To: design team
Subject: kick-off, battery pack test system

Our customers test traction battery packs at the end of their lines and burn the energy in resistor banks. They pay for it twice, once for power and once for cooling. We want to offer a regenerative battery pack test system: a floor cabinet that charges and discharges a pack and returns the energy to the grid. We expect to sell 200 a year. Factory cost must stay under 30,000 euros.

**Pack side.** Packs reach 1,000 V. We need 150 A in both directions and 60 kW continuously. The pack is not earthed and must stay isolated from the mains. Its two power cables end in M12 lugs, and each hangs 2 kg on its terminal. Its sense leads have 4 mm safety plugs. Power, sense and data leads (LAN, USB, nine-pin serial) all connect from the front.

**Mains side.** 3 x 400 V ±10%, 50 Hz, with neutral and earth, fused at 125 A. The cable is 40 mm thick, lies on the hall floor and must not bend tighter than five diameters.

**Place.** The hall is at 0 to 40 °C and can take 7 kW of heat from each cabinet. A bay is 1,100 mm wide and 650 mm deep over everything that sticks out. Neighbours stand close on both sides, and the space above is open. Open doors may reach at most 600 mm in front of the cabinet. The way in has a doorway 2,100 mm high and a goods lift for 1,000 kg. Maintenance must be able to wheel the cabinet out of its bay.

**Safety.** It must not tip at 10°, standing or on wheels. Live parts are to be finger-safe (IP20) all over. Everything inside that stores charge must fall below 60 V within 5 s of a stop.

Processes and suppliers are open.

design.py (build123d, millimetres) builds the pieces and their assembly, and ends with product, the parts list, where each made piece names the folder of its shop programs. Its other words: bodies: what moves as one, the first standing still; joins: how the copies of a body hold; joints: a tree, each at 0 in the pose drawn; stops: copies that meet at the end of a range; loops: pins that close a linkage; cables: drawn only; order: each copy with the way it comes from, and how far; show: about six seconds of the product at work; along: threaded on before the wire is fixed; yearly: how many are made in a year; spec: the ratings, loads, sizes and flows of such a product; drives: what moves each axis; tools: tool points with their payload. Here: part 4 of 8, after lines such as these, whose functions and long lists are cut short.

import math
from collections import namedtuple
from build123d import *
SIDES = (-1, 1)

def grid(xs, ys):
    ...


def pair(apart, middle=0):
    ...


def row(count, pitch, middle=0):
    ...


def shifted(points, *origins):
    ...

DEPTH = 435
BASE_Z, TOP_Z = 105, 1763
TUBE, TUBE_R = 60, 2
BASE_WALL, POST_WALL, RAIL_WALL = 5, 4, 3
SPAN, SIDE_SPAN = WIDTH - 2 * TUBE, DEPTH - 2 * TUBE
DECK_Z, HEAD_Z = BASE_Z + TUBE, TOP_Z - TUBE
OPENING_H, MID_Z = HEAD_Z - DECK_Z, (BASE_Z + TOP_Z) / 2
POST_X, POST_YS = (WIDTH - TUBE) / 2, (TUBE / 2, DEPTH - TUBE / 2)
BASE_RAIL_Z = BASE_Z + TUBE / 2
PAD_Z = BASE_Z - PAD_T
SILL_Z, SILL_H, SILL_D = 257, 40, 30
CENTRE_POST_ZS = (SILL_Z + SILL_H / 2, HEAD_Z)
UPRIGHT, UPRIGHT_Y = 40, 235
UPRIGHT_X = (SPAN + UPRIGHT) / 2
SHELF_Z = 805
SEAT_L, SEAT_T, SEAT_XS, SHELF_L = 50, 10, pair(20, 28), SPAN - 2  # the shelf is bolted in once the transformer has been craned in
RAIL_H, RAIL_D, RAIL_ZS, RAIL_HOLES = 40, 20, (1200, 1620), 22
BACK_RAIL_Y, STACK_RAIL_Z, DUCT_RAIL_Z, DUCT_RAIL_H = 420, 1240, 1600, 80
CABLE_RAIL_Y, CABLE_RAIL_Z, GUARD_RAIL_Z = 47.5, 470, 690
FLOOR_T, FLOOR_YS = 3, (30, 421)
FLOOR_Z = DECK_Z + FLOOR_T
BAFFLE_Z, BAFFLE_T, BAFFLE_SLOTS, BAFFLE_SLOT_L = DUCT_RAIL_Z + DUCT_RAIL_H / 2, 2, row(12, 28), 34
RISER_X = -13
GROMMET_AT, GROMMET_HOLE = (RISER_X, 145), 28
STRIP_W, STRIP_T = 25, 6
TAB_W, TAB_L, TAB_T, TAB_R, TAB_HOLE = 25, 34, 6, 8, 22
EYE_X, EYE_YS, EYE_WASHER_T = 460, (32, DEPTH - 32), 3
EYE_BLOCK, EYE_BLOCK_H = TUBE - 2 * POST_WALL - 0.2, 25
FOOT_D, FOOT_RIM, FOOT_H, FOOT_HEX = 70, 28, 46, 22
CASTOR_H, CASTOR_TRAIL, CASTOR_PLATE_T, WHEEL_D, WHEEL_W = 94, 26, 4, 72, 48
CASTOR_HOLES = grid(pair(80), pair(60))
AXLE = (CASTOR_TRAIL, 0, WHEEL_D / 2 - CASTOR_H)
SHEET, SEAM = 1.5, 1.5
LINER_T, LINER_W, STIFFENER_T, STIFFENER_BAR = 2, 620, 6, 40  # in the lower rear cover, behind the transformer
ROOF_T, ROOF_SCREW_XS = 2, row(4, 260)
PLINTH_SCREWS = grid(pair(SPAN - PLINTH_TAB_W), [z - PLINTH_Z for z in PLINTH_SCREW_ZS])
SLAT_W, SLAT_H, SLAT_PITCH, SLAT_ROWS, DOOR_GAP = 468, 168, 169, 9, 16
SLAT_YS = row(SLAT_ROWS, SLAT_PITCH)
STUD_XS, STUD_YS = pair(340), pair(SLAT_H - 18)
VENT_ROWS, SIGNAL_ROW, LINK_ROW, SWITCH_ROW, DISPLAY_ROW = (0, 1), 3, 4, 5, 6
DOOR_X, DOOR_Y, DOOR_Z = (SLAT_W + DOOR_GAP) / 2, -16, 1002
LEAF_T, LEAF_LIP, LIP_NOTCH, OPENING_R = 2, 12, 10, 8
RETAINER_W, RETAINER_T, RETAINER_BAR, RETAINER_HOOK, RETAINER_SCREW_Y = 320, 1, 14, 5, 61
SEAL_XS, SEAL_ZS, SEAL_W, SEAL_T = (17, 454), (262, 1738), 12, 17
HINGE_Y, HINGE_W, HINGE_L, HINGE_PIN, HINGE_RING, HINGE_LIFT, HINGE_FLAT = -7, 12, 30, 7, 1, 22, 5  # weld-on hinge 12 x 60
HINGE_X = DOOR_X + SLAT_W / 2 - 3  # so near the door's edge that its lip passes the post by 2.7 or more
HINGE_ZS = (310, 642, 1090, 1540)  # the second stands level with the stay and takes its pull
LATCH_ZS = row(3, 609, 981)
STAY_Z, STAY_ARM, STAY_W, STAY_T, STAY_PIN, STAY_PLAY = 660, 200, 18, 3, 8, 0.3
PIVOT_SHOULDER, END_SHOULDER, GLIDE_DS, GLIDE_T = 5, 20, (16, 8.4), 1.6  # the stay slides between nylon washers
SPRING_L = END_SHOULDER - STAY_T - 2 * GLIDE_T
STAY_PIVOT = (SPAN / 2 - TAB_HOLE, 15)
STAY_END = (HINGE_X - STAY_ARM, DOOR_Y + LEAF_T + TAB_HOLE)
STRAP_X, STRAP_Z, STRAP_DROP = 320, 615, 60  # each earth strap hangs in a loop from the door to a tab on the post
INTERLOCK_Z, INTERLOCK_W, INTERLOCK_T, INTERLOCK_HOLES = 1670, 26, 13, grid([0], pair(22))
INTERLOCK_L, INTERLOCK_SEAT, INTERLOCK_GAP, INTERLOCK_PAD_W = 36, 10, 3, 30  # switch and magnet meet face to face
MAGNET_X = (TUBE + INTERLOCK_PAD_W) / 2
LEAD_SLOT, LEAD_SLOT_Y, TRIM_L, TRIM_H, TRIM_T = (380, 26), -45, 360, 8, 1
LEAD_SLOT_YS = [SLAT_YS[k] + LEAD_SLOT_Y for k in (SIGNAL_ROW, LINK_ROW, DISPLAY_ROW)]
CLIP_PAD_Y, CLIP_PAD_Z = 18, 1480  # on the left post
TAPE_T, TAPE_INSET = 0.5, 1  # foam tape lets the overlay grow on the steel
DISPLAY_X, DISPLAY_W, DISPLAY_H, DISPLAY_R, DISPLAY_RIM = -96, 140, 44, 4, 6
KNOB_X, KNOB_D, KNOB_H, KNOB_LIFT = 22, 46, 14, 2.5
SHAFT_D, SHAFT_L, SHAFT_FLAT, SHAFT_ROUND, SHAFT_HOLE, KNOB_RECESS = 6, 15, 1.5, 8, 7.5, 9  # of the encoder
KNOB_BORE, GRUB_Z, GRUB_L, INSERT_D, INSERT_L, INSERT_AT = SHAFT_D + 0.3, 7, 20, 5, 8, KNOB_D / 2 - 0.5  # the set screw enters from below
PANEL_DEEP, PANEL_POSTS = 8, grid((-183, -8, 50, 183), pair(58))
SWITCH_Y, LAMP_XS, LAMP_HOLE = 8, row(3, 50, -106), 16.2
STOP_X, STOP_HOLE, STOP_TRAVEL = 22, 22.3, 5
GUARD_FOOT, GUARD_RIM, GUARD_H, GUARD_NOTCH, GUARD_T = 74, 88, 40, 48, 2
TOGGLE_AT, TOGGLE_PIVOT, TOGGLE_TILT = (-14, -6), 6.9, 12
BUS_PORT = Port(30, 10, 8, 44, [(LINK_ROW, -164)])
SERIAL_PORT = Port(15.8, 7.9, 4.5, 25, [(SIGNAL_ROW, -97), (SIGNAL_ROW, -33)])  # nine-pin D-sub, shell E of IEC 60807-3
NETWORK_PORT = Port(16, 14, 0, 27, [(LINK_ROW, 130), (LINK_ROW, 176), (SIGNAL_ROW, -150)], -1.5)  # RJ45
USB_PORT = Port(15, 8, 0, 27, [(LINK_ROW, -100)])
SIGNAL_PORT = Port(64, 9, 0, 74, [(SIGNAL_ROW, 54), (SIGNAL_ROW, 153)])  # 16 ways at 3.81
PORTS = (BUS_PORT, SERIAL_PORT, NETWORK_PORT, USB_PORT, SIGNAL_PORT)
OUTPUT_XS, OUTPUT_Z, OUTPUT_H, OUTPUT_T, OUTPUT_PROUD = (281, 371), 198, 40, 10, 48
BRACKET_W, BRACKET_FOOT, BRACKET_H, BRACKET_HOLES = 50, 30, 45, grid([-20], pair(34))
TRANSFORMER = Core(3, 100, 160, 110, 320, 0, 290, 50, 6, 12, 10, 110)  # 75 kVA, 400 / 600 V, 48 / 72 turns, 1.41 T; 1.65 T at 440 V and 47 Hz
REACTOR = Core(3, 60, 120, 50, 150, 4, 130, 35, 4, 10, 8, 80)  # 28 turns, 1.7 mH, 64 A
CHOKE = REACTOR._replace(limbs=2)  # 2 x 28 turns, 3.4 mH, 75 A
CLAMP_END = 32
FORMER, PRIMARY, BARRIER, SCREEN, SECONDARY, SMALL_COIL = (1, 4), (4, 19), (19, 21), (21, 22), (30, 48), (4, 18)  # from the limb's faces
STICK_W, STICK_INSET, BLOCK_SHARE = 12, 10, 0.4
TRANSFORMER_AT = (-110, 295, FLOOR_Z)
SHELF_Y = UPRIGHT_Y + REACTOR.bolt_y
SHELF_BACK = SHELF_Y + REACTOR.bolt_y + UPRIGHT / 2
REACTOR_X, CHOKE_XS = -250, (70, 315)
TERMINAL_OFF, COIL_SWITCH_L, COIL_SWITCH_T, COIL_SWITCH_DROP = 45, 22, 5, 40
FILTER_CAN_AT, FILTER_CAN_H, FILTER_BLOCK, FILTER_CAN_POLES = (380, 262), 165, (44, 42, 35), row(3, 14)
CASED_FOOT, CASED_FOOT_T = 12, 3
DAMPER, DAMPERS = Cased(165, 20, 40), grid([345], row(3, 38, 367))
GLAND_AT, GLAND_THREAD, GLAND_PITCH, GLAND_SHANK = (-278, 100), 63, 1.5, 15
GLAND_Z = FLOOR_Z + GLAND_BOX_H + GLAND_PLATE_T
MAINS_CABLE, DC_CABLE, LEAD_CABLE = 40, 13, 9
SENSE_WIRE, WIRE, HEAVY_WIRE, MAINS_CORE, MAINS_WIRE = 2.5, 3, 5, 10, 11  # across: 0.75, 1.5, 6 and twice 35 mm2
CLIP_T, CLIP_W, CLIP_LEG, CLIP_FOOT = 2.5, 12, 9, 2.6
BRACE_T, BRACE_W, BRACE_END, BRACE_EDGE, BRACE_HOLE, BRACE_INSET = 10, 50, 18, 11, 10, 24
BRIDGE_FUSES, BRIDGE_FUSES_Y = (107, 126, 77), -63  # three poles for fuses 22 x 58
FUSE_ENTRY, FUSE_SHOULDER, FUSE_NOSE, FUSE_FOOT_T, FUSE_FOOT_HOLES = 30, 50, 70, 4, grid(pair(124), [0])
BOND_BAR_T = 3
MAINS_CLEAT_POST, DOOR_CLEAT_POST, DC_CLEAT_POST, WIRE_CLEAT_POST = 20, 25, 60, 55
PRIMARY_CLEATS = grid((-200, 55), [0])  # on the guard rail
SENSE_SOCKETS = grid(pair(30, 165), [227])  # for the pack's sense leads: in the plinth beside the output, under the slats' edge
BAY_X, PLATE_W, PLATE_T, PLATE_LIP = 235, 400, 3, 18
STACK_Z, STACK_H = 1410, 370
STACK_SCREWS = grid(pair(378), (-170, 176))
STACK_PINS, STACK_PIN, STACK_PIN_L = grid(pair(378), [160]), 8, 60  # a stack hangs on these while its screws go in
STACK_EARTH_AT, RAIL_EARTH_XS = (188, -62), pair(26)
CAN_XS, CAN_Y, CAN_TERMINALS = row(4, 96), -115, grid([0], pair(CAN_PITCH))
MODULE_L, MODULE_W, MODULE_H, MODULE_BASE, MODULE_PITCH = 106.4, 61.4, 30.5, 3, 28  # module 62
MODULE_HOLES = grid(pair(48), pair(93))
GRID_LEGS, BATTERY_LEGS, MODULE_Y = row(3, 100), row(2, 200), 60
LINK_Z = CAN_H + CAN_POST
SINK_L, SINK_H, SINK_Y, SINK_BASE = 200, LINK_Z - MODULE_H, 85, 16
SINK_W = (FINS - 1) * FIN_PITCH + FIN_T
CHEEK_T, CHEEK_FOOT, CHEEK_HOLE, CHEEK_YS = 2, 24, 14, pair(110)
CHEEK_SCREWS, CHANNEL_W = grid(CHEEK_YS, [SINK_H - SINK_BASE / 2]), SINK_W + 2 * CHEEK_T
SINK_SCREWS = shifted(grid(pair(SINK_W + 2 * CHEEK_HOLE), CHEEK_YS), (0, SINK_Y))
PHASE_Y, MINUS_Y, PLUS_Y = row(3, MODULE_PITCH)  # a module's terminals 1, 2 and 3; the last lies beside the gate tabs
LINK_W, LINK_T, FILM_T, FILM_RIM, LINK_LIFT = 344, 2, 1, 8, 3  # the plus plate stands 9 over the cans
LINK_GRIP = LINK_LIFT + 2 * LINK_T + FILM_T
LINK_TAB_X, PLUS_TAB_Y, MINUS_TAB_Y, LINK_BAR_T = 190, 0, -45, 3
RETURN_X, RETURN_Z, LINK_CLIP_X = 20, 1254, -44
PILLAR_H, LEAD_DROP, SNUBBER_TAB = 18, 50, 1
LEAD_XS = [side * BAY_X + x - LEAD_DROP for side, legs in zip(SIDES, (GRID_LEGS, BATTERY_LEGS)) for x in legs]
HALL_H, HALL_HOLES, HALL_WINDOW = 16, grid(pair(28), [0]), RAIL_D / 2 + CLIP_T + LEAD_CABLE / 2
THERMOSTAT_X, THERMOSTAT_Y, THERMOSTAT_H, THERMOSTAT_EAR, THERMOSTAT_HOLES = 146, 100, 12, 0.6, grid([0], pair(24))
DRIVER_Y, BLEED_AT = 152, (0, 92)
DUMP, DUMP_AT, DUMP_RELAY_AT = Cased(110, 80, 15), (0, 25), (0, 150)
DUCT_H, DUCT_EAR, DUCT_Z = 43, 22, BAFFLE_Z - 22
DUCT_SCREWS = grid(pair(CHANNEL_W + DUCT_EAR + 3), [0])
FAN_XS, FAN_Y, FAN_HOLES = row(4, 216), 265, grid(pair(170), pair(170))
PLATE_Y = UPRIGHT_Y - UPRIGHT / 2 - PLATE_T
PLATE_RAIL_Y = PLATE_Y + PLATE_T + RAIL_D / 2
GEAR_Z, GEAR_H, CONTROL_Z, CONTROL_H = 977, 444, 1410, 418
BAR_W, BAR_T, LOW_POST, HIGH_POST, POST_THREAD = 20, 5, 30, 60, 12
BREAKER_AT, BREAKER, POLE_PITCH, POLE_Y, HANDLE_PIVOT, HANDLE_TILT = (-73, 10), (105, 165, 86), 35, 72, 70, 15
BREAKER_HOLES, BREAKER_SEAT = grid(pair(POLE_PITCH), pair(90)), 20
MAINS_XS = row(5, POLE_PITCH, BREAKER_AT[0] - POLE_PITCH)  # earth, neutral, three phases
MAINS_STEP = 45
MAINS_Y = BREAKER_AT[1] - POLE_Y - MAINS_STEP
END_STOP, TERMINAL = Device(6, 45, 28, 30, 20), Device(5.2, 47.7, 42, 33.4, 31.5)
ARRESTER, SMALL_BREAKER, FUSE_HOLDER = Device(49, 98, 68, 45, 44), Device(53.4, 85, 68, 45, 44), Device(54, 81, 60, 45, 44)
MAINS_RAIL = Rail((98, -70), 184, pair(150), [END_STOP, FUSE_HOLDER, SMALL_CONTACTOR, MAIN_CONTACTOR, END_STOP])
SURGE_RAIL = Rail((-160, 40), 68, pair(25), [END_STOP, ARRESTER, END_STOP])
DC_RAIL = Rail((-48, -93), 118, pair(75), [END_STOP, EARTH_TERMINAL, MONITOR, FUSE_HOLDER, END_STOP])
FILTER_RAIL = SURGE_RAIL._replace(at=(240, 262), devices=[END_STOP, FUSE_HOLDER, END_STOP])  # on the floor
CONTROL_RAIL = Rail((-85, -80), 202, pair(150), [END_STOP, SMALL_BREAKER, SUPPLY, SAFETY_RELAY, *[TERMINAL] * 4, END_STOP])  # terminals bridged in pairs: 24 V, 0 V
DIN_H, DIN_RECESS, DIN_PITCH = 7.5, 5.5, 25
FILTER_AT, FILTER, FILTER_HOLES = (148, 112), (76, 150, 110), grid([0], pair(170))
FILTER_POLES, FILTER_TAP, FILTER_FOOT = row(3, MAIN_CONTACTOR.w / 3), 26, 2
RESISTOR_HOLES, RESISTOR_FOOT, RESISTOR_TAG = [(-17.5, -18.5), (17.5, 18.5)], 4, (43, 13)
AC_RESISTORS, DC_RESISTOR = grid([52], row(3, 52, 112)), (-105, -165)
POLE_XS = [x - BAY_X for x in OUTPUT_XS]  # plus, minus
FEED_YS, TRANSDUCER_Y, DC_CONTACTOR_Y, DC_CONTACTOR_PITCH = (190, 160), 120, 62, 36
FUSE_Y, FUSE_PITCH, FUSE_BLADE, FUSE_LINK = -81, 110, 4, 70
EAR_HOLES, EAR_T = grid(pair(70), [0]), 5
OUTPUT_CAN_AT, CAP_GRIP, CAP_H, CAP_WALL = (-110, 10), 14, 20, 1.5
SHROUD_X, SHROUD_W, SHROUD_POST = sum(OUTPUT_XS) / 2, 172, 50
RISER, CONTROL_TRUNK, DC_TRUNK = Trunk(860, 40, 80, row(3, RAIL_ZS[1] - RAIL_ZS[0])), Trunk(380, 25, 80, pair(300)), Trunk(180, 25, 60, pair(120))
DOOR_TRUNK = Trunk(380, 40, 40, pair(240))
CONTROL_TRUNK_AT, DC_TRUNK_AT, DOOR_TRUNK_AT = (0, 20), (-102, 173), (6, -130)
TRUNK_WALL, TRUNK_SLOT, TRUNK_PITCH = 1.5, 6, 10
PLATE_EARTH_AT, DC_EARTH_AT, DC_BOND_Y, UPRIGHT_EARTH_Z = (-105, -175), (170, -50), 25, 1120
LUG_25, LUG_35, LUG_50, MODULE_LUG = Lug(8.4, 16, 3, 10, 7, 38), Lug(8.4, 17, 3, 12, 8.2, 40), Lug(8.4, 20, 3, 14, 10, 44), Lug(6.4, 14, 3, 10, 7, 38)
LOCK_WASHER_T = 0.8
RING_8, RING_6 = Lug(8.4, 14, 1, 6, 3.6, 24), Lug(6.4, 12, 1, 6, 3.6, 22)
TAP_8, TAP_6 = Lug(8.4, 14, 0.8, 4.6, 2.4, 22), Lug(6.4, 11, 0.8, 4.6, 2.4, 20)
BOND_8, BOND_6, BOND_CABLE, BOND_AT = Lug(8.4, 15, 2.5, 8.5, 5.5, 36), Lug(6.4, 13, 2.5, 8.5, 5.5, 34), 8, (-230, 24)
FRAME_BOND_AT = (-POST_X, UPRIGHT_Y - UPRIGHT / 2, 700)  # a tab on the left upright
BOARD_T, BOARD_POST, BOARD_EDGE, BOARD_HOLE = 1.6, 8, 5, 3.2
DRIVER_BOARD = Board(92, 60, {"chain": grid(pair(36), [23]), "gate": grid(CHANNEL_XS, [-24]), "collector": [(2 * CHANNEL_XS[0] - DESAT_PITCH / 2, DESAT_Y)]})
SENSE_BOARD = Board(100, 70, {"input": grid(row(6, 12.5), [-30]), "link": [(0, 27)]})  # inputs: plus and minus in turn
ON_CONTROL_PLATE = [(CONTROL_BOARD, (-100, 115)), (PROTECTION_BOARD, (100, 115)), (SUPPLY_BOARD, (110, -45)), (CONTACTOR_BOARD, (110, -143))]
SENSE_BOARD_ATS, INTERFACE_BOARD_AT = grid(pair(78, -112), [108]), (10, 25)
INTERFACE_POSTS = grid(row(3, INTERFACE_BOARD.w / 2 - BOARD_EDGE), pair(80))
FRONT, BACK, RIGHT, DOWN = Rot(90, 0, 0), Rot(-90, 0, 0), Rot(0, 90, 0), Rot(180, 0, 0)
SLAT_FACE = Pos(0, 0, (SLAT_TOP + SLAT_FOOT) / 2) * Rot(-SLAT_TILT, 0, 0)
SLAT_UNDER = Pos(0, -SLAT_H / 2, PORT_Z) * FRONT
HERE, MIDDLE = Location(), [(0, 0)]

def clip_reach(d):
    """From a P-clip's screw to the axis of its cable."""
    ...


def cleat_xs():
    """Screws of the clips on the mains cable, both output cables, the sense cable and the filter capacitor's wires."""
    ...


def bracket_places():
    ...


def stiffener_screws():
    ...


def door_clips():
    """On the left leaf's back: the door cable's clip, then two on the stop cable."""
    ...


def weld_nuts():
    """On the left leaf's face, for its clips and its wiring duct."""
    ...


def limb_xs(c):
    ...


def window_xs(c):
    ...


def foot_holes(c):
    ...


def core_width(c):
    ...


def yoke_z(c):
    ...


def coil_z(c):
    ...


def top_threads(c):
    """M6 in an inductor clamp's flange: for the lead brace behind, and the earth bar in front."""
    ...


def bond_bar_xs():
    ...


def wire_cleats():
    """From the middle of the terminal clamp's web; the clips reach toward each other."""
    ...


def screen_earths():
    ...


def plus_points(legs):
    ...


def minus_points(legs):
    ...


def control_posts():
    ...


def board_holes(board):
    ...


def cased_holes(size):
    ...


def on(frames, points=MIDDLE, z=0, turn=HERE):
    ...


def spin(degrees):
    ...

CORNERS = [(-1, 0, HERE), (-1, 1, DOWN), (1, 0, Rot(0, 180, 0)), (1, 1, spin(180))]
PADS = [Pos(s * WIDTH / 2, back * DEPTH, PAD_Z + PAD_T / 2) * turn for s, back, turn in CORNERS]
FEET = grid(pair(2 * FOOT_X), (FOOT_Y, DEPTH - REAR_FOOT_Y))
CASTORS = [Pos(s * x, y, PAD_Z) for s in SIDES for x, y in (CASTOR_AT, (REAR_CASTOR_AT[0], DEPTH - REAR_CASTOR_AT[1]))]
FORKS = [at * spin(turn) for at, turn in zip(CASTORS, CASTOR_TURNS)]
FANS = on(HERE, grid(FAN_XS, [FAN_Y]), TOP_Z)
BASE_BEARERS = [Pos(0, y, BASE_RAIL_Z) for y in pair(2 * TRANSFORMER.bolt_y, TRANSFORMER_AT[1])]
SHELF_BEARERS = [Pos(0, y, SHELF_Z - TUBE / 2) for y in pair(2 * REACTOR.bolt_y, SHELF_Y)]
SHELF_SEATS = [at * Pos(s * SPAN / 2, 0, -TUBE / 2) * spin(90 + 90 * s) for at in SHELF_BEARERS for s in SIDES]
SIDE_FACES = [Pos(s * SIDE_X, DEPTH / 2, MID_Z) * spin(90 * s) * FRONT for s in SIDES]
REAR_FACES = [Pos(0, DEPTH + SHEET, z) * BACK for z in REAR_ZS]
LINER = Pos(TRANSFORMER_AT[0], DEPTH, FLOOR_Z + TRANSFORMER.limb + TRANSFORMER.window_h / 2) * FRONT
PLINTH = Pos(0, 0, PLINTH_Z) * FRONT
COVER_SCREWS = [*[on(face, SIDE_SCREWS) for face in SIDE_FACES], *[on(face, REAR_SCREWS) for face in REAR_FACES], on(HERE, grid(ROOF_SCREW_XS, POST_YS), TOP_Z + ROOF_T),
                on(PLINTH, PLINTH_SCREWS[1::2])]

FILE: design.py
COVER_BONDS = [screws[k] for screws in COVER_SCREWS for k in (0, -1)]  # toothed washers earth each cover through its paint
BUSHINGS = on(FRONT, grid(OUTPUT_XS, [OUTPUT_Z]))
OUTPUTS = [Pos(x, 0, OUTPUT_Z) * RIGHT for x in OUTPUT_XS]
BRACKETS = on(HERE, bracket_places(), FLOOR_Z)
SHROUD = Pos(SHROUD_X, 0, BASE_RAIL_Z) * FRONT

DOORS = [Pos(s * DOOR_X, DOOR_Y, DOOR_Z) * FRONT for s in SIDES]
SLATS = {"Vent slat": grid((0, 1), VENT_ROWS), "Signal slat": [(0, SIGNAL_ROW)], "Link slat": [(0, LINK_ROW)], "Switch slat": [(0, SWITCH_ROW)],
         "Display slat": [(0, DISPLAY_ROW)], "Black slat": [(1, DISPLAY_ROW)]}  # (door, row)
CELLS = grid((0, 1), range(SLAT_ROWS))
SLATS["Plain slat"] = [cell for cell in CELLS if not any(cell in cells for cells in SLATS.values())]


def slat_at(door, slat_row):
    return DOORS[door] * Pos(0, SLAT_YS[slat_row])


def slats(name):
    return [slat_at(*cell) for cell in SLATS[name]]


def ports(port):
    return [slat_at(0, k) * SLAT_UNDER * Pos(x, port.out) for k, x in port.places]


def port_screws(*kinds):
    return [at for port in kinds for at in on(ports(port), grid(pair(port.pitch), [0]))]


PANEL, SWITCHES = slat_at(0, DISPLAY_ROW) * SLAT_FACE, slat_at(0, SWITCH_ROW) * SLAT_FACE
ENCODER, STOP = PANEL * Pos(KNOB_X, 0, -SHEET), SWITCHES * Pos(STOP_X, SWITCH_Y, GUARD_T)
GRUB = PANEL * Pos(KNOB_X, 0, KNOB_LIFT + GRUB_Z) * FRONT
LAMPS = on(SWITCHES, grid(LAMP_XS, [SWITCH_Y]))
TOGGLE = slat_at(0, LINK_ROW) * SLAT_UNDER * Pos(*TOGGLE_AT, -SHEET)
HINGES = [Pos(s * HINGE_X, HINGE_Y, z) for s in SIDES for z in HINGE_ZS]
STAY_PIVOTS, STAY_ENDS = ([Pos(s * x, y, STAY_Z) for s in SIDES] for x, y in (STAY_PIVOT, STAY_END))
STAYS = [Plane(a.position, b.position - a.position, (0, 0, 1)).location for a, b in zip(STAY_PIVOTS, STAY_ENDS)]
FRAME_EARTHS = [Pos(s * STAY_PIVOT[0], STAY_PIVOT[1], STRAP_Z) * FRONT * spin(-90) for s in SIDES]
DOOR_EARTHS = [Pos(s * STRAP_X, DOOR_Y + LEAF_T, STRAP_Z) * BACK * spin(90) for s in SIDES]
MAGNETS = [Pos(s * MAGNET_X, DOOR_Y + LEAF_T, INTERLOCK_Z) * BACK for s in SIDES]
SENSORS = on(MAGNETS, z=2 * INTERLOCK_T + INTERLOCK_GAP, turn=DOWN)
INTERFACE, DOOR_DUCT = on(DOORS[0], [INTERFACE_BOARD_AT, DOOR_TRUNK_AT], -LEAF_T, Rot(0, 180, 0))

WOUND = {"Transformer": (TRANSFORMER, [Pos(TRANSFORMER_AT)]), "Reactor": (REACTOR, [Pos(REACTOR_X, SHELF_Y, SHELF_Z)]),
         "Choke": (CHOKE, [Pos(x, SHELF_Y, SHELF_Z) for x in CHOKE_XS])}
BIG, SMALL = ["Transformer"], ["Reactor", "Choke"]


def units(kinds):
    return [(WOUND[kind][0], at) for kind in kinds for at in WOUND[kind][1]]


def coils(kinds):
    return [at * Pos(x, 0, coil_z(c)) for c, at in units(kinds) for x in limb_xs(c)]


def duct_sticks(wide, deep, turn):
    """On two opposite faces of each of the transformer's coils, beside the corners."""
    return on(on(coils(BIG), turn=spin(turn)), grid(pair(wide - 2 * STICK_INSET), pair(deep + SCREEN[1] + SECONDARY[0])))


def limbs(kinds):
    return [at * Pos(x, 0, (c.limb + yoke_z(c)) / 2) for c, at in units(kinds) for x in limb_xs(c)]


def yokes(kind):
    return [p for c, at in units([kind]) for p in (at, at * Pos(0, 0, yoke_z(c) + c.limb) * Rot(0, 180, 0))]


def core_faces(c, at, heights):
    """Front and back of a core, at each height."""
    return [at * spin(turn) * Pos(0, -c.stack / 2, z) for z in heights for turn in (0, 180)]


def clamps(kinds):
    return [f for c, at in units(kinds) for f in core_faces(c, at, (c.limb / 2, yoke_z(c) + c.limb / 2))]


def clamp_bolts(kinds, back=0):
    return [p for c, at in units(kinds) for f in core_faces(c, at, (c.limb / 2, yoke_z(c) + c.limb / 2))[back::2]
            for p in on(f * FRONT, grid(pair(core_width(c) + CLAMP_END), [0]), c.wall)]


def coil_blocks(kinds):
    return [p for c, at in units(kinds) for p in on(core_faces(c, at, (c.limb, coil_z(c) + c.coil_h)), MIDDLE if c.gap else grid(limb_xs(c), [0]))]


def rod_length(c):
    return round(yoke_z(c) - c.limb + 2 * c.wall + 2.5 * c.rod, -1)


def rods(kinds, reach, turn=HERE):
    """On each tie rod, reach(core) from its middle."""
    return [at * Pos(x, y, (c.limb + yoke_z(c)) / 2) * turn * Pos(0, 0, reach(c)) for c, at in units(kinds) for x, y in grid(window_xs(c), pair(2 * c.bolt_y))]


def nut_reach(c):
    return (yoke_z(c) - c.limb) / 2 + c.wall


def braces(kind):
    c, frames = WOUND[kind]
    return on(frames, [(0, c.bolt_y)], yoke_z(c) + c.limb)


def brace_bolts():
    return [p for kind in SMALL for p in on(braces(kind), grid(top_threads(WOUND[kind][0]), [0]), BRACE_T)]


def wound_feet(kinds):
    return [p for c, at in units(kinds) for p in on(at, foot_holes(c), c.wall)]


PRIMARY_POSTS, SECONDARY_POSTS = (on(Pos(TRANSFORMER_AT), [(x + s * TERMINAL_OFF, -TRANSFORMER.bolt_y) for x in limb_xs(TRANSFORMER)], yoke_z(TRANSFORMER) + TRANSFORMER.limb) for s in SIDES)
FLOOR = Pos(0, 0, FLOOR_Z)
FILTER_CAN = FLOOR * Pos(FILTER_CAN_AT)
BRIDGE_HOLDER = braces("Reactor")[0] * Pos(0, BRIDGE_FUSES_Y, BRACE_T)
BOND_BAR = Pos(0, SHELF_Y - REACTOR.bolt_y, SHELF_Z + yoke_z(REACTOR) + REACTOR.limb)
BOND_BAR_SCREWS = on(BOND_BAR, grid(bond_bar_xs(), [0]), BOND_BAR_T)
INDUCTOR_BONDS = [BOND_BAR_SCREWS[0] * spin(165), Pos(-UPRIGHT_X, UPRIGHT_Y + UPRIGHT / 2, UPRIGHT_EARTH_Z) * BACK * spin(30)]
CLAMP_WEB = clamps(BIG)[2] * FRONT * Pos(0, 0, TRANSFORMER.wall)
TRANSFORMER_EARTH, WIRE_POSTS = CLAMP_WEB * Pos(BOND_AT) * spin(180), [CLAMP_WEB * at for at in wire_cleats()]

STACKS = GRID_STACK, OUTPUT_STACK = [Pos(s * BAY_X, BACK_RAIL_Y - RAIL_D / 2 - PLATE_T, STACK_Z) * FRONT for s in SIDES]
LEGS = on(GRID_STACK, grid(GRID_LEGS, [MODULE_Y])) + on(OUTPUT_STACK, grid(BATTERY_LEGS, [MODULE_Y]))
CHEEKS = [stack * Pos(s * SINK_W / 2, SINK_Y) * spin(90 - 90 * s) for stack in STACKS for s in SIDES]
LINK_CANS = on(STACKS, grid(CAN_XS, [CAN_Y]))
DRIVERS = on(LEGS, [(0, DRIVER_Y - MODULE_Y)], SINK_H)
PHASES = on(LEGS, [(0, PHASE_Y)], LINK_Z)
LINKS = [GRID_STACK * Pos(BAY_X, y, LINK_Z + z) * spin(90) for y, z in ((PLUS_TAB_Y, LINK_LIFT + LINK_T), (MINUS_TAB_Y, LINK_GRIP))]
LINK_ENDS = grid([0], pair(2 * (BAY_X - LINK_TAB_X)))
RETURN = LINKS[1] * Pos(0, -RETURN_X)
LINK_TAPS = [link * Pos(*end, LINK_BAR_T) * spin(turn) for link, end, turn in zip(LINKS, LINK_ENDS, (90, 180))]
LINK_CLIP = Pos(LINK_CLIP_X - clip_reach(2 * SENSE_WIRE), PLATE_RAIL_Y + RAIL_D / 2, RAIL_ZS[0]) * BACK
DUMP_RESISTOR, DUMP_RELAY = OUTPUT_STACK * Pos(*DUMP_AT, SINK_H), OUTPUT_STACK * Pos(*DUMP_RELAY_AT, SINK_H) * spin(180)
BLEED_TAPS = on(LINK_CANS[5], CAN_TERMINALS, LINK_Z + LINK_GRIP)
THERMOSTATS = [stack * Pos(-s * THERMOSTAT_X, THERMOSTAT_Y, SINK_H) for s, stack in zip(SIDES, STACKS)]
COIL_SWITCHES = [coils(BIG)[1] * Pos(0, -TRANSFORMER.stack / 2 - SECONDARY[1], TRANSFORMER.coil_h - COIL_SWITCH_DROP) * FRONT,
                 *on([coils(SMALL)[k] for k in (5, 4, 2)], [(0, -REACTOR.stack / 2 - SMALL_COIL[1])], REACTOR.coil_h - COIL_SWITCH_DROP, FRONT)]
HALLS = on(HERE, grid(LEAD_XS, [PLATE_RAIL_Y]), RAIL_ZS[0] + RAIL_H / 2)
LEAD_CLIPS = [Pos(x - clip_reach(LEAD_CABLE), PLATE_RAIL_Y + RAIL_D / 2, RAIL_ZS[0]) * BACK for x in LEAD_XS]

LEAD_CLIPS += [Pos(REACTOR_X + x - clip_reach(LEAD_CABLE), SHELF_BACK, SHELF_Z - TUBE / 2) * BACK for x in limb_xs(REACTOR)]
CLEAT_POSTS = [Pos(x, CABLE_RAIL_Y + RAIL_D / 2, CABLE_RAIL_Z) * BACK for x in cleat_xs()]
CLEATS = on(CLEAT_POSTS[:1], z=MAINS_CLEAT_POST) + on(CLEAT_POSTS[1:], z=DC_CLEAT_POST)
PRIMARY_CLIPS = on(Pos(0, CABLE_RAIL_Y, GUARD_RAIL_Z), PRIMARY_CLEATS, RAIL_H / 2, spin(90))
CLIP_PAD = Pos(-SPAN / 2, CLIP_PAD_Y, CLIP_PAD_Z) * spin(90) * FRONT
POST_CLIPS = [CLIP_PAD * Pos(0, y, STRIP_T) * spin(turn) for (_, y), turn in zip(PLINTH_SCREWS, (0, 180))]
DOOR_POST = DOORS[0] * door_clips()[0]
DOOR_CLIPS = [DOOR_POST * Pos(0, 0, DOOR_CLEAT_POST), *[DOORS[0] * at for at in door_clips()[1:]]]

MAINS, DC = (Pos(s * BAY_X, PLATE_Y, GEAR_Z) * FRONT for s in SIDES)
CONTROL, STACK_FRONT = (Pos(s * BAY_X, PLATE_Y, CONTROL_Z) * FRONT for s in SIDES)
BAY_SHIELDS = [Pos(s * BAY_X, CABLE_RAIL_Y - RAIL_D / 2, GUARD_RAIL_Z) * FRONT for s in SIDES]
MAIN_BREAKER = MAINS * Pos(BREAKER_AT)
MAINS_POSTS = on(MAINS, grid(MAINS_XS, [MAINS_Y]))
MAINS_STUDS = on(MAINS_POSTS, [(0, -MAINS_STEP)], LOW_POST)
MAINS_NUTS = on(MAINS_STUDS, turn=DOWN) + on(MAINS_POSTS[:2], [(0, MAINS_STEP)], LOW_POST, DOWN)
BAR_BOND, BOND_TAB = MAINS_POSTS[0] * Pos(0, 0, LOW_POST + BAR_T) * spin(240), Plane(FRAME_BOND_AT, (0, -1, 0), (1, 0, 0)).location
RAILS = [(plate * Pos(rail.at), rail) for plate, rail in ((MAINS, MAINS_RAIL), (MAINS, SURGE_RAIL), (DC, DC_RAIL), (CONTROL, CONTROL_RAIL), (FLOOR, FILTER_RAIL))]
BREAKER_POLES = on(MAIN_BREAKER, grid(row(3, POLE_PITCH), [POLE_Y]), LOW_POST)
RESISTORS, BLEED = on(MAINS, AC_RESISTORS) + on(DC, [DC_RESISTOR]), OUTPUT_STACK * Pos(*BLEED_AT, SINK_H)
POLES = on(DC, grid(POLE_XS, [0]), HIGH_POST + BAR_T)  # on the bars' faces
FUSE_ENDS = grid([0], pair(FUSE_PITCH, FUSE_Y))
FUSE_TAILS, FUSE_TAPS = on(POLES, FUSE_ENDS[:1], FUSE_BLADE), on(POLES[0], FUSE_ENDS[1:], FUSE_BLADE)
PACK_TAPS, CONTACTOR_TAPS = (on(POLES, [(0, y)]) for y in pair(DC_CONTACTOR_PITCH, DC_CONTACTOR_Y))
FEED_TAPS = [CONTACTOR_TAPS[0] * Pos(0, 0, TAP_8.t) * spin(160), CONTACTOR_TAPS[1] * spin(180)]
OUTPUT_CAN = DC * Pos(OUTPUT_CAN_AT)
TRUNKS = [Pos(RISER_X, PLATE_Y + PLATE_T, RAIL_ZS[0]) * FRONT * spin(-90), CONTROL * Pos(CONTROL_TRUNK_AT), DC * Pos(DC_TRUNK_AT)]
IN_RISER, IN_CONTROL_TRUNK, IN_DC_TRUNK = DUCTING = list(zip(TRUNKS, (RISER, CONTROL_TRUNK, DC_TRUNK)))
CONTROL_BOARDS = [CONTROL * Pos(*at, BOARD_POST) for _, at in ON_CONTROL_PLATE]
SENSE_BOARDS = [DC * Pos(at) * spin(90 * s) for s, at in zip(SIDES, SENSE_BOARD_ATS)]  # mains, DC
BOARD_POSTS = on(CONTROL, control_posts()) + on(SENSE_BOARDS, board_holes(SENSE_BOARD))
PLATE_EARTH = CONTROL * Pos(PLATE_EARTH_AT) * spin(180)
PLATE_BONDS = [PLATE_EARTH * Pos(0, 0, RING_6.t) * spin(-45), DC * Pos(DC_EARTH_AT) * spin(90),
               *[stack * Pos(-s * STACK_EARTH_AT[0], STACK_EARTH_AT[1]) * spin(-90) for s, stack in zip(SIDES, STACKS)]]
FRAME_BONDS = [*[Pos(s * UPRIGHT_X, UPRIGHT_Y - UPRIGHT / 2, UPRIGHT_EARTH_Z) * FRONT * spin(-90 * s) for s in SIDES],
               *[Pos(x, BACK_RAIL_Y - RAIL_D / 2, STACK_RAIL_Z) * FRONT * spin(90) for x in RAIL_EARTH_XS]]  # on spots masked from the paint


def on_rails(device):
    """The devices of a row stand side by side about the rail's middle."""
    return [frame * Pos(sum(d.w for d in rail.devices[:k]) + (device.w - sum(d.w for d in rail.devices)) / 2, 0, DIN_H - DIN_RECESS)
            for frame, rail in RAILS for k, d in enumerate(rail.devices) if d == device]


def raised(screws, under, t):
    """Those screws that have a terminal or washer under them stand that much higher."""
    return [at * Pos(0, 0, t * any((at.position - other.position).length < 1 for other in under)) for at in screws]


def unbonded(screws):
    return [at for at in screws if all((at.position - bond.position).length > 1 for bond in COVER_BONDS)]


PLACES = {
    # Frame
    "Front post": [Pos(s * POST_X, POST_YS[0], MID_Z) for s in SIDES],
    "Rear post": [Pos(s * POST_X, POST_YS[1], MID_Z) for s in SIDES],
    "Plinth rail": [Pos(0, POST_YS[0], BASE_RAIL_Z)],
    "Base bearer": BASE_BEARERS,
    "Base nut bar": on(BASE_BEARERS, z=TUBE / 2 - BASE_WALL),
    "Side rail": [Pos(s * POST_X, DEPTH / 2, z) for z in (BASE_RAIL_Z, TOP_Z - TUBE / 2) for s in SIDES],
    "Top rail": [Pos(0, y, TOP_Z - TUBE / 2) for y in POST_YS],
    "Sill": [Pos(0, SILL_D / 2, SILL_Z)],
    "Centre post": [Pos(0, SILL_D / 2, CENTRE_POST_ZS[0])],
    "Upright": [Pos(s * UPRIGHT_X, UPRIGHT_Y, MID_Z) for s in SIDES],
    "Shelf seat": SHELF_SEATS,
    "Front shelf bearer": SHELF_BEARERS[:1],
    "Rear shelf bearer": SHELF_BEARERS[1:],
    "Shelf nut bar": on(SHELF_BEARERS, z=TUBE / 2 - POST_WALL),
    "Shelf bolt": on(SHELF_SEATS, grid(SEAT_XS, [0]), -SEAT_T, DOWN),
    "Plate rail": [Pos(0, PLATE_RAIL_Y, RAIL_ZS[1])],
    "Sensor rail": [Pos(0, PLATE_RAIL_Y, RAIL_ZS[0])],
    "Cable rail": [Pos(0, CABLE_RAIL_Y, CABLE_RAIL_Z)],
    "Guard rail": [Pos(0, CABLE_RAIL_Y, GUARD_RAIL_Z)],
    "Stack rail": [Pos(0, BACK_RAIL_Y, STACK_RAIL_Z)],
    "Duct rail": [Pos(0, BACK_RAIL_Y, DUCT_RAIL_Z)],
    "Stack guide pin": on(STACKS, STACK_PINS, -PLATE_T - RAIL_D),
    "Corner pad": PADS[::2],
    "Rear corner pad": PADS[1::2],
    "Eye block": [Pos(s * POST_X, POST_YS[back], TOP_Z - EYE_BLOCK_H / 2) * turn for s, back, turn in CORNERS],
    "Floor plate": [Pos(0, 0, DECK_Z)],
    "Floor clinch nut": on(BRACKETS, BRACKET_HOLES, -FLOOR_T, DOWN),
    "Gland box": on(FLOOR, [GLAND_AT]),
    "Gland plate": on(HERE, [GLAND_AT], GLAND_Z),
    "Air baffle": [Pos(0, 0, BAFFLE_Z)],
    "Panel strip": on(SIDE_FACES, grid(pair(SIDE_SPAN - STRIP_W), [0]), -SHEET - STRIP_T),
    "Plinth tab": on(PLINTH, [(x, 0) for x, _ in PLINTH_SCREWS[::2]], -SHEET - STRIP_T),
    "Clip pad": [CLIP_PAD],
    "Post tab": [Pos(s * SPAN / 2, STAY_PIVOT[1], z) * facing * spin(90 + 90 * s) for z, facing in ((STAY_Z, HERE), (STRAP_Z, FRONT)) for s in SIDES],
    "Earth tab": [BOND_TAB],
    "Interlock pad": SENSORS,
    "Hinge lower half": HINGES,
    # Feet, castors and eyes
    "Foot base": on(HERE, FEET),
    "Foot stud": on(HERE, FEET, FOOT_H),
    "Foot lock nut": on(HERE, FEET, PAD_Z, DOWN),
    "Castor plate": CASTORS,
    "Castor fork": FORKS,
    "Castor wheel": [at * Pos(AXLE) * FRONT for at in FORKS],
    "Castor bolt": on(CASTORS, CASTOR_HOLES, -CASTOR_PLATE_T, DOWN),
    "Eye washer": on(HERE, grid(pair(2 * EYE_X), EYE_YS), TOP_Z + ROOF_T),
    "Eye bolt": on(HERE, grid(pair(2 * EYE_X), EYE_YS), TOP_Z + ROOF_T + EYE_WASHER_T),
    # Covers and fans
    "Side panel": SIDE_FACES,
    "Side screw": unbonded(COVER_SCREWS[0] + COVER_SCREWS[1]),
    "Rear cover": REAR_FACES[1:],
    "Lower rear cover": REAR_FACES[:1],
    "Rear cover liner": [LINER],
    "Rear cover stiffener": on(LINER, z=LINER_T),
    "Stiffener screw": on(LINER, stiffener_screws(), -SHEET, DOWN),
    "Rear screw": unbonded(COVER_SCREWS[2] + COVER_SCREWS[3]),
    "Roof": [Pos(0, DEPTH / 2, TOP_Z)],
    "Roof screw": unbonded(COVER_SCREWS[4]),
    "Cover earth screw": COVER_BONDS,
    "Plinth cover": [PLINTH],
    "Plinth screw": unbonded(on(PLINTH, PLINTH_SCREWS)),
    "Fan motor frame": FANS,
    "Fan rotor": FANS,
    "Fan screw": on(FANS, FAN_HOLES, ROOF_T),
    "Baffle grommet": on(HERE, [GROMMET_AT], BAFFLE_Z),
    "Mains gland": on(HERE, [GLAND_AT], GLAND_Z),
    "Remote sense socket": on(FRONT, SENSE_SOCKETS),
    "Sense socket nut": on(FRONT, SENSE_SOCKETS, -SHEET, DOWN),
    # Doors
    "Left door leaf": DOORS[:1],
    "Right door leaf": DOORS[1:],
    "Hinge upper half": on(HINGES, turn=spin(180)),
    "Door tab": [at * Pos(0, -TAB_HOLE, -TAB_T / 2) * Rot(0, 90 - 90 * s, 0) for s, at in zip(SIDES, STAY_ENDS)],
    "Plain slat": slats("Plain slat"),
    "Black slat": slats("Black slat"),
    "Vent slat": slats("Vent slat"),
    "Signal slat": slats("Signal slat"),
    "Link slat": slats("Link slat"),
    "Switch slat": slats("Switch slat"),
    "Display slat": slats("Display slat"),
    "Slat stud": on([slat_at(*cell) for cell in CELLS], grid(STUD_XS, STUD_YS), SHEET, DOWN),
    "Slat nut": on([slat_at(*cell) for cell in CELLS], grid(STUD_XS, STUD_YS), -LEAF_T, DOWN),
    "Filter mat": [at * SLAT_FACE * Pos(0, 1, -SHEET) for at in slats("Vent slat")],
    "Filter retainer": slats("Vent slat"),
    "Retainer weld nut": on(slats("Vent slat"), [(0, RETAINER_SCREW_Y)]),
    "Retainer thumb screw": on(slats("Vent slat"), [(0, RETAINER_SCREW_Y)], -LEAF_T - RETAINER_T, DOWN),
    "Door seal": [Pos(s * sum(SEAL_XS) / 2, DOOR_Y + LEAF_T, sum(SEAL_ZS) / 2) * BACK for s in SIDES],
    "Door stay": on(STAYS, z=GLIDE_T),
    "Stay pivot washer": STAY_PIVOTS,
    "Stay lower washer": STAY_ENDS,
    "Stay upper washer": on(STAY_ENDS, z=GLIDE_T + STAY_T),
    "Stay friction spring": on(STAY_ENDS, z=END_SHOULDER - SPRING_L),
    "Stay pivot screw": STAY_PIVOTS,
    "Stay end screw": STAY_ENDS,
    "Latch housing": on(FRONT, grid([0], LATCH_ZS)),
    "Latch cam": on(FRONT, grid([0], LATCH_ZS)),
    "Door magnet": MAGNETS,
    "Magnet screw": on(MAGNETS, INTERLOCK_HOLES, INTERLOCK_SEAT),
    "Door interlock switch": SENSORS,
    "Interlock screw": on(SENSORS, INTERLOCK_HOLES, INTERLOCK_SEAT),
    "Door earth stud": on(DOOR_EARTHS, z=-LEAF_T),
    "Door earth lug": DOOR_EARTHS,
    "Door earth washer": on(DOOR_EARTHS, z=RING_6.t),
    "Door earth nut": on(DOOR_EARTHS, z=RING_6.t + LOCK_WASHER_T),
    "Frame earth lug": FRAME_EARTHS,
    "Frame earth screw": on(FRAME_EARTHS, z=RING_6.t),
    # Controls and ports on the left door
    "Overlay": on(PANEL, z=TAPE_T),
    "Overlay tape": [PANEL],
    "Panel standoff": on(PANEL, PANEL_POSTS, turn=DOWN),
    "Panel board": on(PANEL, z=-PANEL_DEEP - BOARD_T),
    "Panel screw": on(PANEL, PANEL_POSTS, -PANEL_DEEP - BOARD_T, DOWN),
    "Display": on(PANEL, [(DISPLAY_X, 0)], -PANEL_DEEP),
    "Keypad": on(PANEL, z=-PANEL_DEEP),
    "Encoder body": [ENCODER],
    "Encoder shaft": [ENCODER],
    "Knob": on(PANEL, [(KNOB_X, 0)], KNOB_LIFT),
    "Knob insert": on(GRUB, z=INSERT_AT),
    "Knob set screw": on(GRUB, z=SHAFT_D / 2 - SHAFT_FLAT + GRUB_L),
    "Lamp bezel": LAMPS,
    "Red lamp lens": LAMPS[:1],
    "Yellow lamp lens": LAMPS[1:2],
    "Green lamp lens": LAMPS[2:],
    "Lamp nut": on(LAMPS, z=-SHEET, turn=DOWN),
    "Stop guard": on(STOP, z=-GUARD_T),
    "Emergency stop body": [STOP],
    "Emergency stop head": [STOP],
    "Emergency stop nut": on(STOP, z=-GUARD_T - SHEET, turn=DOWN),
    "Emergency stop contacts": [STOP],
    "Toggle switch body": [TOGGLE],
    "Toggle switch lever": on(TOGGLE, z=TOGGLE_PIVOT, turn=Rot(-TOGGLE_TILT, 0, 0)),
    "Toggle switch nut": on(TOGGLE, z=SHEET),
    "Bus socket": ports(BUS_PORT),
    "Bus thumb screw": port_screws(BUS_PORT),
    "Serial socket": ports(SERIAL_PORT),
    "Jack post": port_screws(SERIAL_PORT),
    "Network socket": ports(NETWORK_PORT),
    "USB socket": ports(USB_PORT),
    "Signal socket": ports(SIGNAL_PORT),
    "Socket screw": port_screws(*PORTS[2:]),
    "Interface standoff": on(INTERFACE, INTERFACE_POSTS),
    "Interface board": on(INTERFACE, z=BOARD_POST),
    "Interface screw": on(INTERFACE, INTERFACE_POSTS, BOARD_POST + BOARD_T),
    "Edge trim": on(DOORS[0], [(0, y + LEAD_SLOT[1] / 2) for y in LEAD_SLOT_YS]),
    "Clip weld nut": on(DOORS[0], weld_nuts()),
    "Door clip standoff": [DOOR_POST],
    "Door cable clip": DOOR_CLIPS,
    "Door clip screw": on(DOOR_CLIPS, z=CLIP_FOOT),
    "Door duct": [DOOR_DUCT],
    "Door duct lid": [DOOR_DUCT],
    "Door duct screw": on(DOOR_DUCT, grid(DOOR_TRUNK.screws, [0]), TRUNK_WALL),
    "Post cable clip": POST_CLIPS,
    "Post clip screw": on(POST_CLIPS, z=CLIP_FOOT),
    # Transformer
    "Transformer yoke": yokes("Transformer"),
    "Outer core limb": [at * Rot(0, turn, 0) for at, turn in zip(limbs(BIG)[::2], (180, 0))],
    "Centre core limb": limbs(BIG)[1:2],
    "Transformer former": coils(BIG),
    "Primary winding": coils(BIG),
    "Barrier wrap": coils(BIG),
    "Screen winding": coils(BIG),
    "Duct stick": duct_sticks(TRANSFORMER.limb, TRANSFORMER.stack, 0) + duct_sticks(TRANSFORMER.stack, TRANSFORMER.limb, 90),
    "Secondary winding": coils(BIG),
    "Transformer block": coil_blocks(BIG),
    "Transformer clamp": clamps(BIG)[:2] + clamps(BIG)[3:],
    "Terminal clamp": clamps(BIG)[2:3],
    "Transformer bolt": clamp_bolts(BIG),
    "Transformer nut": clamp_bolts(BIG, back=1),
    "Transformer rod": rods(BIG, lambda c: rod_length(c) / 2),
    "Transformer rod nut": rods(BIG, nut_reach) + rods(BIG, nut_reach, DOWN),
    "Transformer foot bolt": wound_feet(BIG),
    "Winding thermal switch": COIL_SWITCHES,
    "Transformer insulator": PRIMARY_POSTS + SECONDARY_POSTS,
    "Transformer insulator bolt": on(PRIMARY_POSTS + SECONDARY_POSTS, z=-TRANSFORMER.wall, turn=DOWN),
    "Winding lug": on(PRIMARY_POSTS + SECONDARY_POSTS, z=LOW_POST, turn=spin(-90)),
    "Transformer cable lug": on(PRIMARY_POSTS, z=LOW_POST + LUG_25.t),
    "Reactor lead lug": on(SECONDARY_POSTS, z=LOW_POST + LUG_25.t, turn=spin(90)),
    "Secondary ring terminal": on(SECONDARY_POSTS, z=LOW_POST + 2 * LUG_25.t),
    "Transformer terminal bolt": on(PRIMARY_POSTS, z=LOW_POST + LUG_25.t + LUG_35.t) + on(SECONDARY_POSTS, z=LOW_POST + 2 * LUG_25.t + RING_8.t),
    "Transformer earth lug": [TRANSFORMER_EARTH],
    "Screen ring terminal": on(CLAMP_WEB, screen_earths(), turn=spin(-90)),
    "Transformer earth screw": on(TRANSFORMER_EARTH, z=BOND_6.t),
    "Screen earth screw": on(CLAMP_WEB, screen_earths(), TAP_6.t),
    "Wire clip standoff": WIRE_POSTS,
    "Filter wire clip": on(WIRE_POSTS, z=WIRE_CLEAT_POST),
    "Wire clip screw": on(WIRE_POSTS, z=WIRE_CLEAT_POST + CLIP_FOOT),
    "Filter capacitor": [FILTER_CAN],
    "Filter capacitor nut": on(FILTER_CAN, z=-FLOOR_T, turn=DOWN),
    "Filter fuse holder": on_rails(FUSE_HOLDER)[2:],
    "Damping resistor": on(FLOOR, DAMPERS),
    "Damping resistor screw": on(FLOOR, shifted(cased_holes(DAMPER), *DAMPERS), CASED_FOOT_T),
    # Reactor and chokes
    "Reactor yoke": yokes("Reactor")[1::2],
    "Reactor core": WOUND["Reactor"][1],
    "Reactor clamp": clamps(["Reactor"]),
    "Choke yoke": yokes("Choke")[1::2],
    "Choke core": WOUND["Choke"][1],
    "Choke clamp": clamps(["Choke"]),
    "Gap spacer": on(limbs(SMALL), z=(REACTOR.window_h - REACTOR.gap) / 2),
    "Inductor former": coils(SMALL),
    "Inductor winding": coils(SMALL),
    "Reactor block": coil_blocks(["Reactor"]),
    "Choke block": coil_blocks(["Choke"]),
    "Inductor bolt": clamp_bolts(SMALL),
    "Inductor nut": clamp_bolts(SMALL, back=1),
    "Inductor rod": rods(SMALL, lambda c: rod_length(c) / 2),
    "Inductor rod nut": rods(SMALL, nut_reach) + rods(SMALL, nut_reach, DOWN),
    "Inductor foot bolt": wound_feet(SMALL),
    "Reactor lead brace": braces("Reactor"),
    "Choke lead brace": braces("Choke"),
    "Lead brace bolt": brace_bolts(),
    "Bridge fuse holder": [BRIDGE_HOLDER],
    "Fuse holder screw": on(BRIDGE_HOLDER, FUSE_FOOT_HOLES, FUSE_FOOT_T),
    "Inductor earth bar": [BOND_BAR * spin(-90)],
    "Inductor earth lug": INDUCTOR_BONDS,
    "Inductor earth screw": on(INDUCTOR_BONDS, z=BOND_6.t) + BOND_BAR_SCREWS[1:],
    # Power stacks
    "Stack plate": STACKS,
    "Stack clinch nut": on(STACKS, SINK_SCREWS, -PLATE_T, DOWN),
    "Stack screw": on(STACKS, STACK_SCREWS),
    "Grid heat sink": [GRID_STACK],
    "Output heat sink": [OUTPUT_STACK],
    "Heat sink cheek": CHEEKS,
    "Heat sink screw": on(on(CHEEKS, turn=Plane.YZ.location), CHEEK_SCREWS, CHEEK_T),
    "Cheek screw": on(STACKS, SINK_SCREWS, CHEEK_T),
    "IGBT module": on(LEGS, z=SINK_H),
    "Module screw": on(LEGS, MODULE_HOLES, SINK_H + MODULE_BASE),
    "Link capacitor": LINK_CANS,
    "Link capacitor nut": on(LINK_CANS, z=-PLATE_T, turn=DOWN),
    "Grid plus plate": on(GRID_STACK, z=LINK_Z + LINK_LIFT),
    "Grid insulation": on(GRID_STACK, z=LINK_Z + LINK_LIFT + LINK_T),
    "Grid minus plate": on(GRID_STACK, z=LINK_Z + LINK_GRIP - LINK_T),
    "Output plus plate": on(OUTPUT_STACK, z=LINK_Z + LINK_LIFT),
    "Output insulation": on(OUTPUT_STACK, z=LINK_Z + LINK_LIFT + LINK_T),
    "Output minus plate": on(OUTPUT_STACK, z=LINK_Z + LINK_GRIP - LINK_T),
    "Plus bush": on(GRID_STACK, plus_points(GRID_LEGS), LINK_Z) + on(OUTPUT_STACK, plus_points(BATTERY_LEGS), LINK_Z),
    "Minus bush": on(GRID_STACK, minus_points(GRID_LEGS), LINK_Z) + on(OUTPUT_STACK, minus_points(BATTERY_LEGS), LINK_Z),
    "Bleed fused tap": [at * spin(turn) for at, turn in zip(BLEED_TAPS, (150, 30))],
    "Discharge fused tap": [at * Pos(0, 0, TAP_6.t) * spin(turn) for at, turn in zip(BLEED_TAPS, (15, 90))],
    "Capacitor terminal bolt": raised(on(LINK_CANS, CAN_TERMINALS, LINK_Z + LINK_GRIP), BLEED_TAPS, 2 * TAP_6.t),
    "Snubber capacitor": on(LEGS, [(0, (MINUS_Y + PLUS_Y) / 2)], LINK_Z + LINK_GRIP),
    "Collector ring terminal": on(LEGS, [(0, PLUS_Y)], LINK_Z + LINK_GRIP + SNUBBER_TAB, spin(180)),
    "Module terminal bolt": on(on(LEGS, [(0, MINUS_Y)]) + on(LEGS, [(0, PLUS_Y)], TAP_6.t), z=LINK_Z + LINK_GRIP + SNUBBER_TAB),
    "Phase pillar": PHASES,
    "Phase lug": on(PHASES, z=PILLAR_H, turn=spin(225)),
    "Phase bolt": on(PHASES, z=PILLAR_H + MODULE_LUG.t),
    "Driver standoff": on(DRIVERS, board_holes(DRIVER_BOARD)),
    "Gate driver board": on(DRIVERS, z=BOARD_POST),
    "Driver screw": on(DRIVERS, board_holes(DRIVER_BOARD), BOARD_POST + BOARD_T),
    "Bleed resistor": [BLEED],
    "Bleed resistor core": [BLEED],
    "Bleed screw": on(BLEED, RESISTOR_HOLES, RESISTOR_FOOT),
    "Discharge resistor": [DUMP_RESISTOR],
    "Discharge relay": [DUMP_RELAY],
    "Discharge screw": on(DUMP_RESISTOR, cased_holes(DUMP), CASED_FOOT_T) + on(DUMP_RELAY, EAR_HOLES, EAR_T),
    "Heat sink thermostat": THERMOSTATS,

    "Thermostat screw": on(THERMOSTATS, THERMOSTAT_HOLES, THERMOSTAT_EAR),
    "Air duct": on(STACKS, [(0, DUCT_Z - STACK_Z)], -PLATE_T),
    "Duct screw": on(STACKS, shifted(DUCT_SCREWS, (0, DUCT_Z - STACK_Z)), SHEET - PLATE_T),
    "Link bar": LINKS,
    "Link fused tap": LINK_TAPS,
    "Link bolt": raised(on(LINKS, LINK_ENDS, LINK_BAR_T), LINK_TAPS, TAP_6.t),
    "Link nut": on(LINKS, LINK_ENDS, -LINK_T, DOWN),
    "Return lug": on(RETURN, z=LINK_BAR_T, turn=spin(180)),
    "Return bolt": on(RETURN, z=LINK_BAR_T + LUG_50.t),
    "Return nut": on(RETURN, turn=DOWN),
    "Leg current sensor": HALLS,
    "Current sensor screw": on(HALLS, HALL_HOLES, HALL_H),
    "Lead clip": LEAD_CLIPS,
    "Sense wire clip": [LINK_CLIP],
    "Mains clip standoff": CLEAT_POSTS[:1],
    "Mains cable clip": CLEATS[:1],
    "Output clip standoff": CLEAT_POSTS[1:],
    "Output cable clip": CLEATS[1:3],
    "Sense cable clip": CLEATS[3:4],
    "Filter bundle clip": CLEATS[4:],
    "Primary cable clip": PRIMARY_CLIPS,
    "Clip screw": on([*LEAD_CLIPS, *CLEATS, LINK_CLIP], z=CLIP_FOOT),
    "Primary clip screw": on(PRIMARY_CLIPS, z=CLIP_FOOT),
    # Mains plate
    "Mains plate": [MAINS],
    "Main breaker case": [MAIN_BREAKER],
    "Main breaker handle": on(MAIN_BREAKER, z=HANDLE_PIVOT, turn=Rot(-HANDLE_TILT, 0, 0)),
    "Breaker screw": on(MAIN_BREAKER, BREAKER_HOLES, BREAKER_SEAT),
    "Earth pillar": MAINS_POSTS[:1],
    "Mains insulator": MAINS_POSTS[1:],
    "Mains insulator bolt": on(MAINS_POSTS, z=-PLATE_T, turn=DOWN),
    "Earth bar": on(MAINS_POSTS[:1], z=LOW_POST),
    "Mains bar": on(MAINS_POSTS[1:], z=LOW_POST),
    "Mains bar bolt": raised(on(MAINS_POSTS, z=LOW_POST + BAR_T), [BAR_BOND], BOND_8.t) + on(MAINS_POSTS[2:], [(0, MAINS_STEP)], LOW_POST + BAR_T),
    "Mains lug": on(MAINS_STUDS, z=BAR_T, turn=spin(-90)),
    "Mains ring terminal": on(MAINS_POSTS[:2], [(0, MAINS_STEP)], LOW_POST + BAR_T, spin(90)),
    "Mains lug bolt": on(MAINS_STUDS[1:], z=BAR_T + LUG_35.t) + on(MAINS_POSTS[:2], [(0, MAINS_STEP)], LOW_POST + BAR_T + RING_8.t),
    "Earth bar bolt": on(MAINS_STUDS[0], z=BAR_T + LUG_35.t),
    "Earth bar lug": on(MAINS_NUTS[0], turn=spin(90)),
    "Frame bond lug": [BAR_BOND],
    "Earth tab lug": on(BOND_TAB, [(TAB_HOLE, 0)], turn=spin(-90)),
    "Earth tab screw": on(BOND_TAB, [(TAB_HOLE, 0)], BOND_6.t),
    "Earth bar washer": raised(MAINS_NUTS[::5], MAINS_NUTS[:1], BOND_8.t),
    "Mains lug nut": [at * Pos(0, 0, 0 if k % 5 else LOCK_WASHER_T) for k, at in enumerate(raised(MAINS_NUTS, MAINS_NUTS[:1], BOND_8.t))],
    "Breaker lug": on(BREAKER_POLES, turn=spin(90)),
    "Surge ring terminal": on(BREAKER_POLES, z=LUG_35.t, turn=spin(53)),
    "Breaker terminal bolt": on(BREAKER_POLES, z=LUG_35.t + RING_8.t),
    "Mains filter": on(MAINS, [FILTER_AT]),
    "Mains filter screw": on(MAINS, shifted(FILTER_HOLES, FILTER_AT), FILTER_FOOT),
    "DIN rail": [RAILS[0][0]],
    "Short DIN rail": [frame for frame, rail in RAILS if rail.length == SURGE_RAIL.length],
    "DIN rail screw": [at for frame, rail in RAILS for at in on(frame, grid(rail.screws, [0]), 1)],
    "Rail end clip": on_rails(END_STOP),
    "Surge arrester": on_rails(ARRESTER),
    "Precharge fuse holder": on_rails(FUSE_HOLDER)[:1],
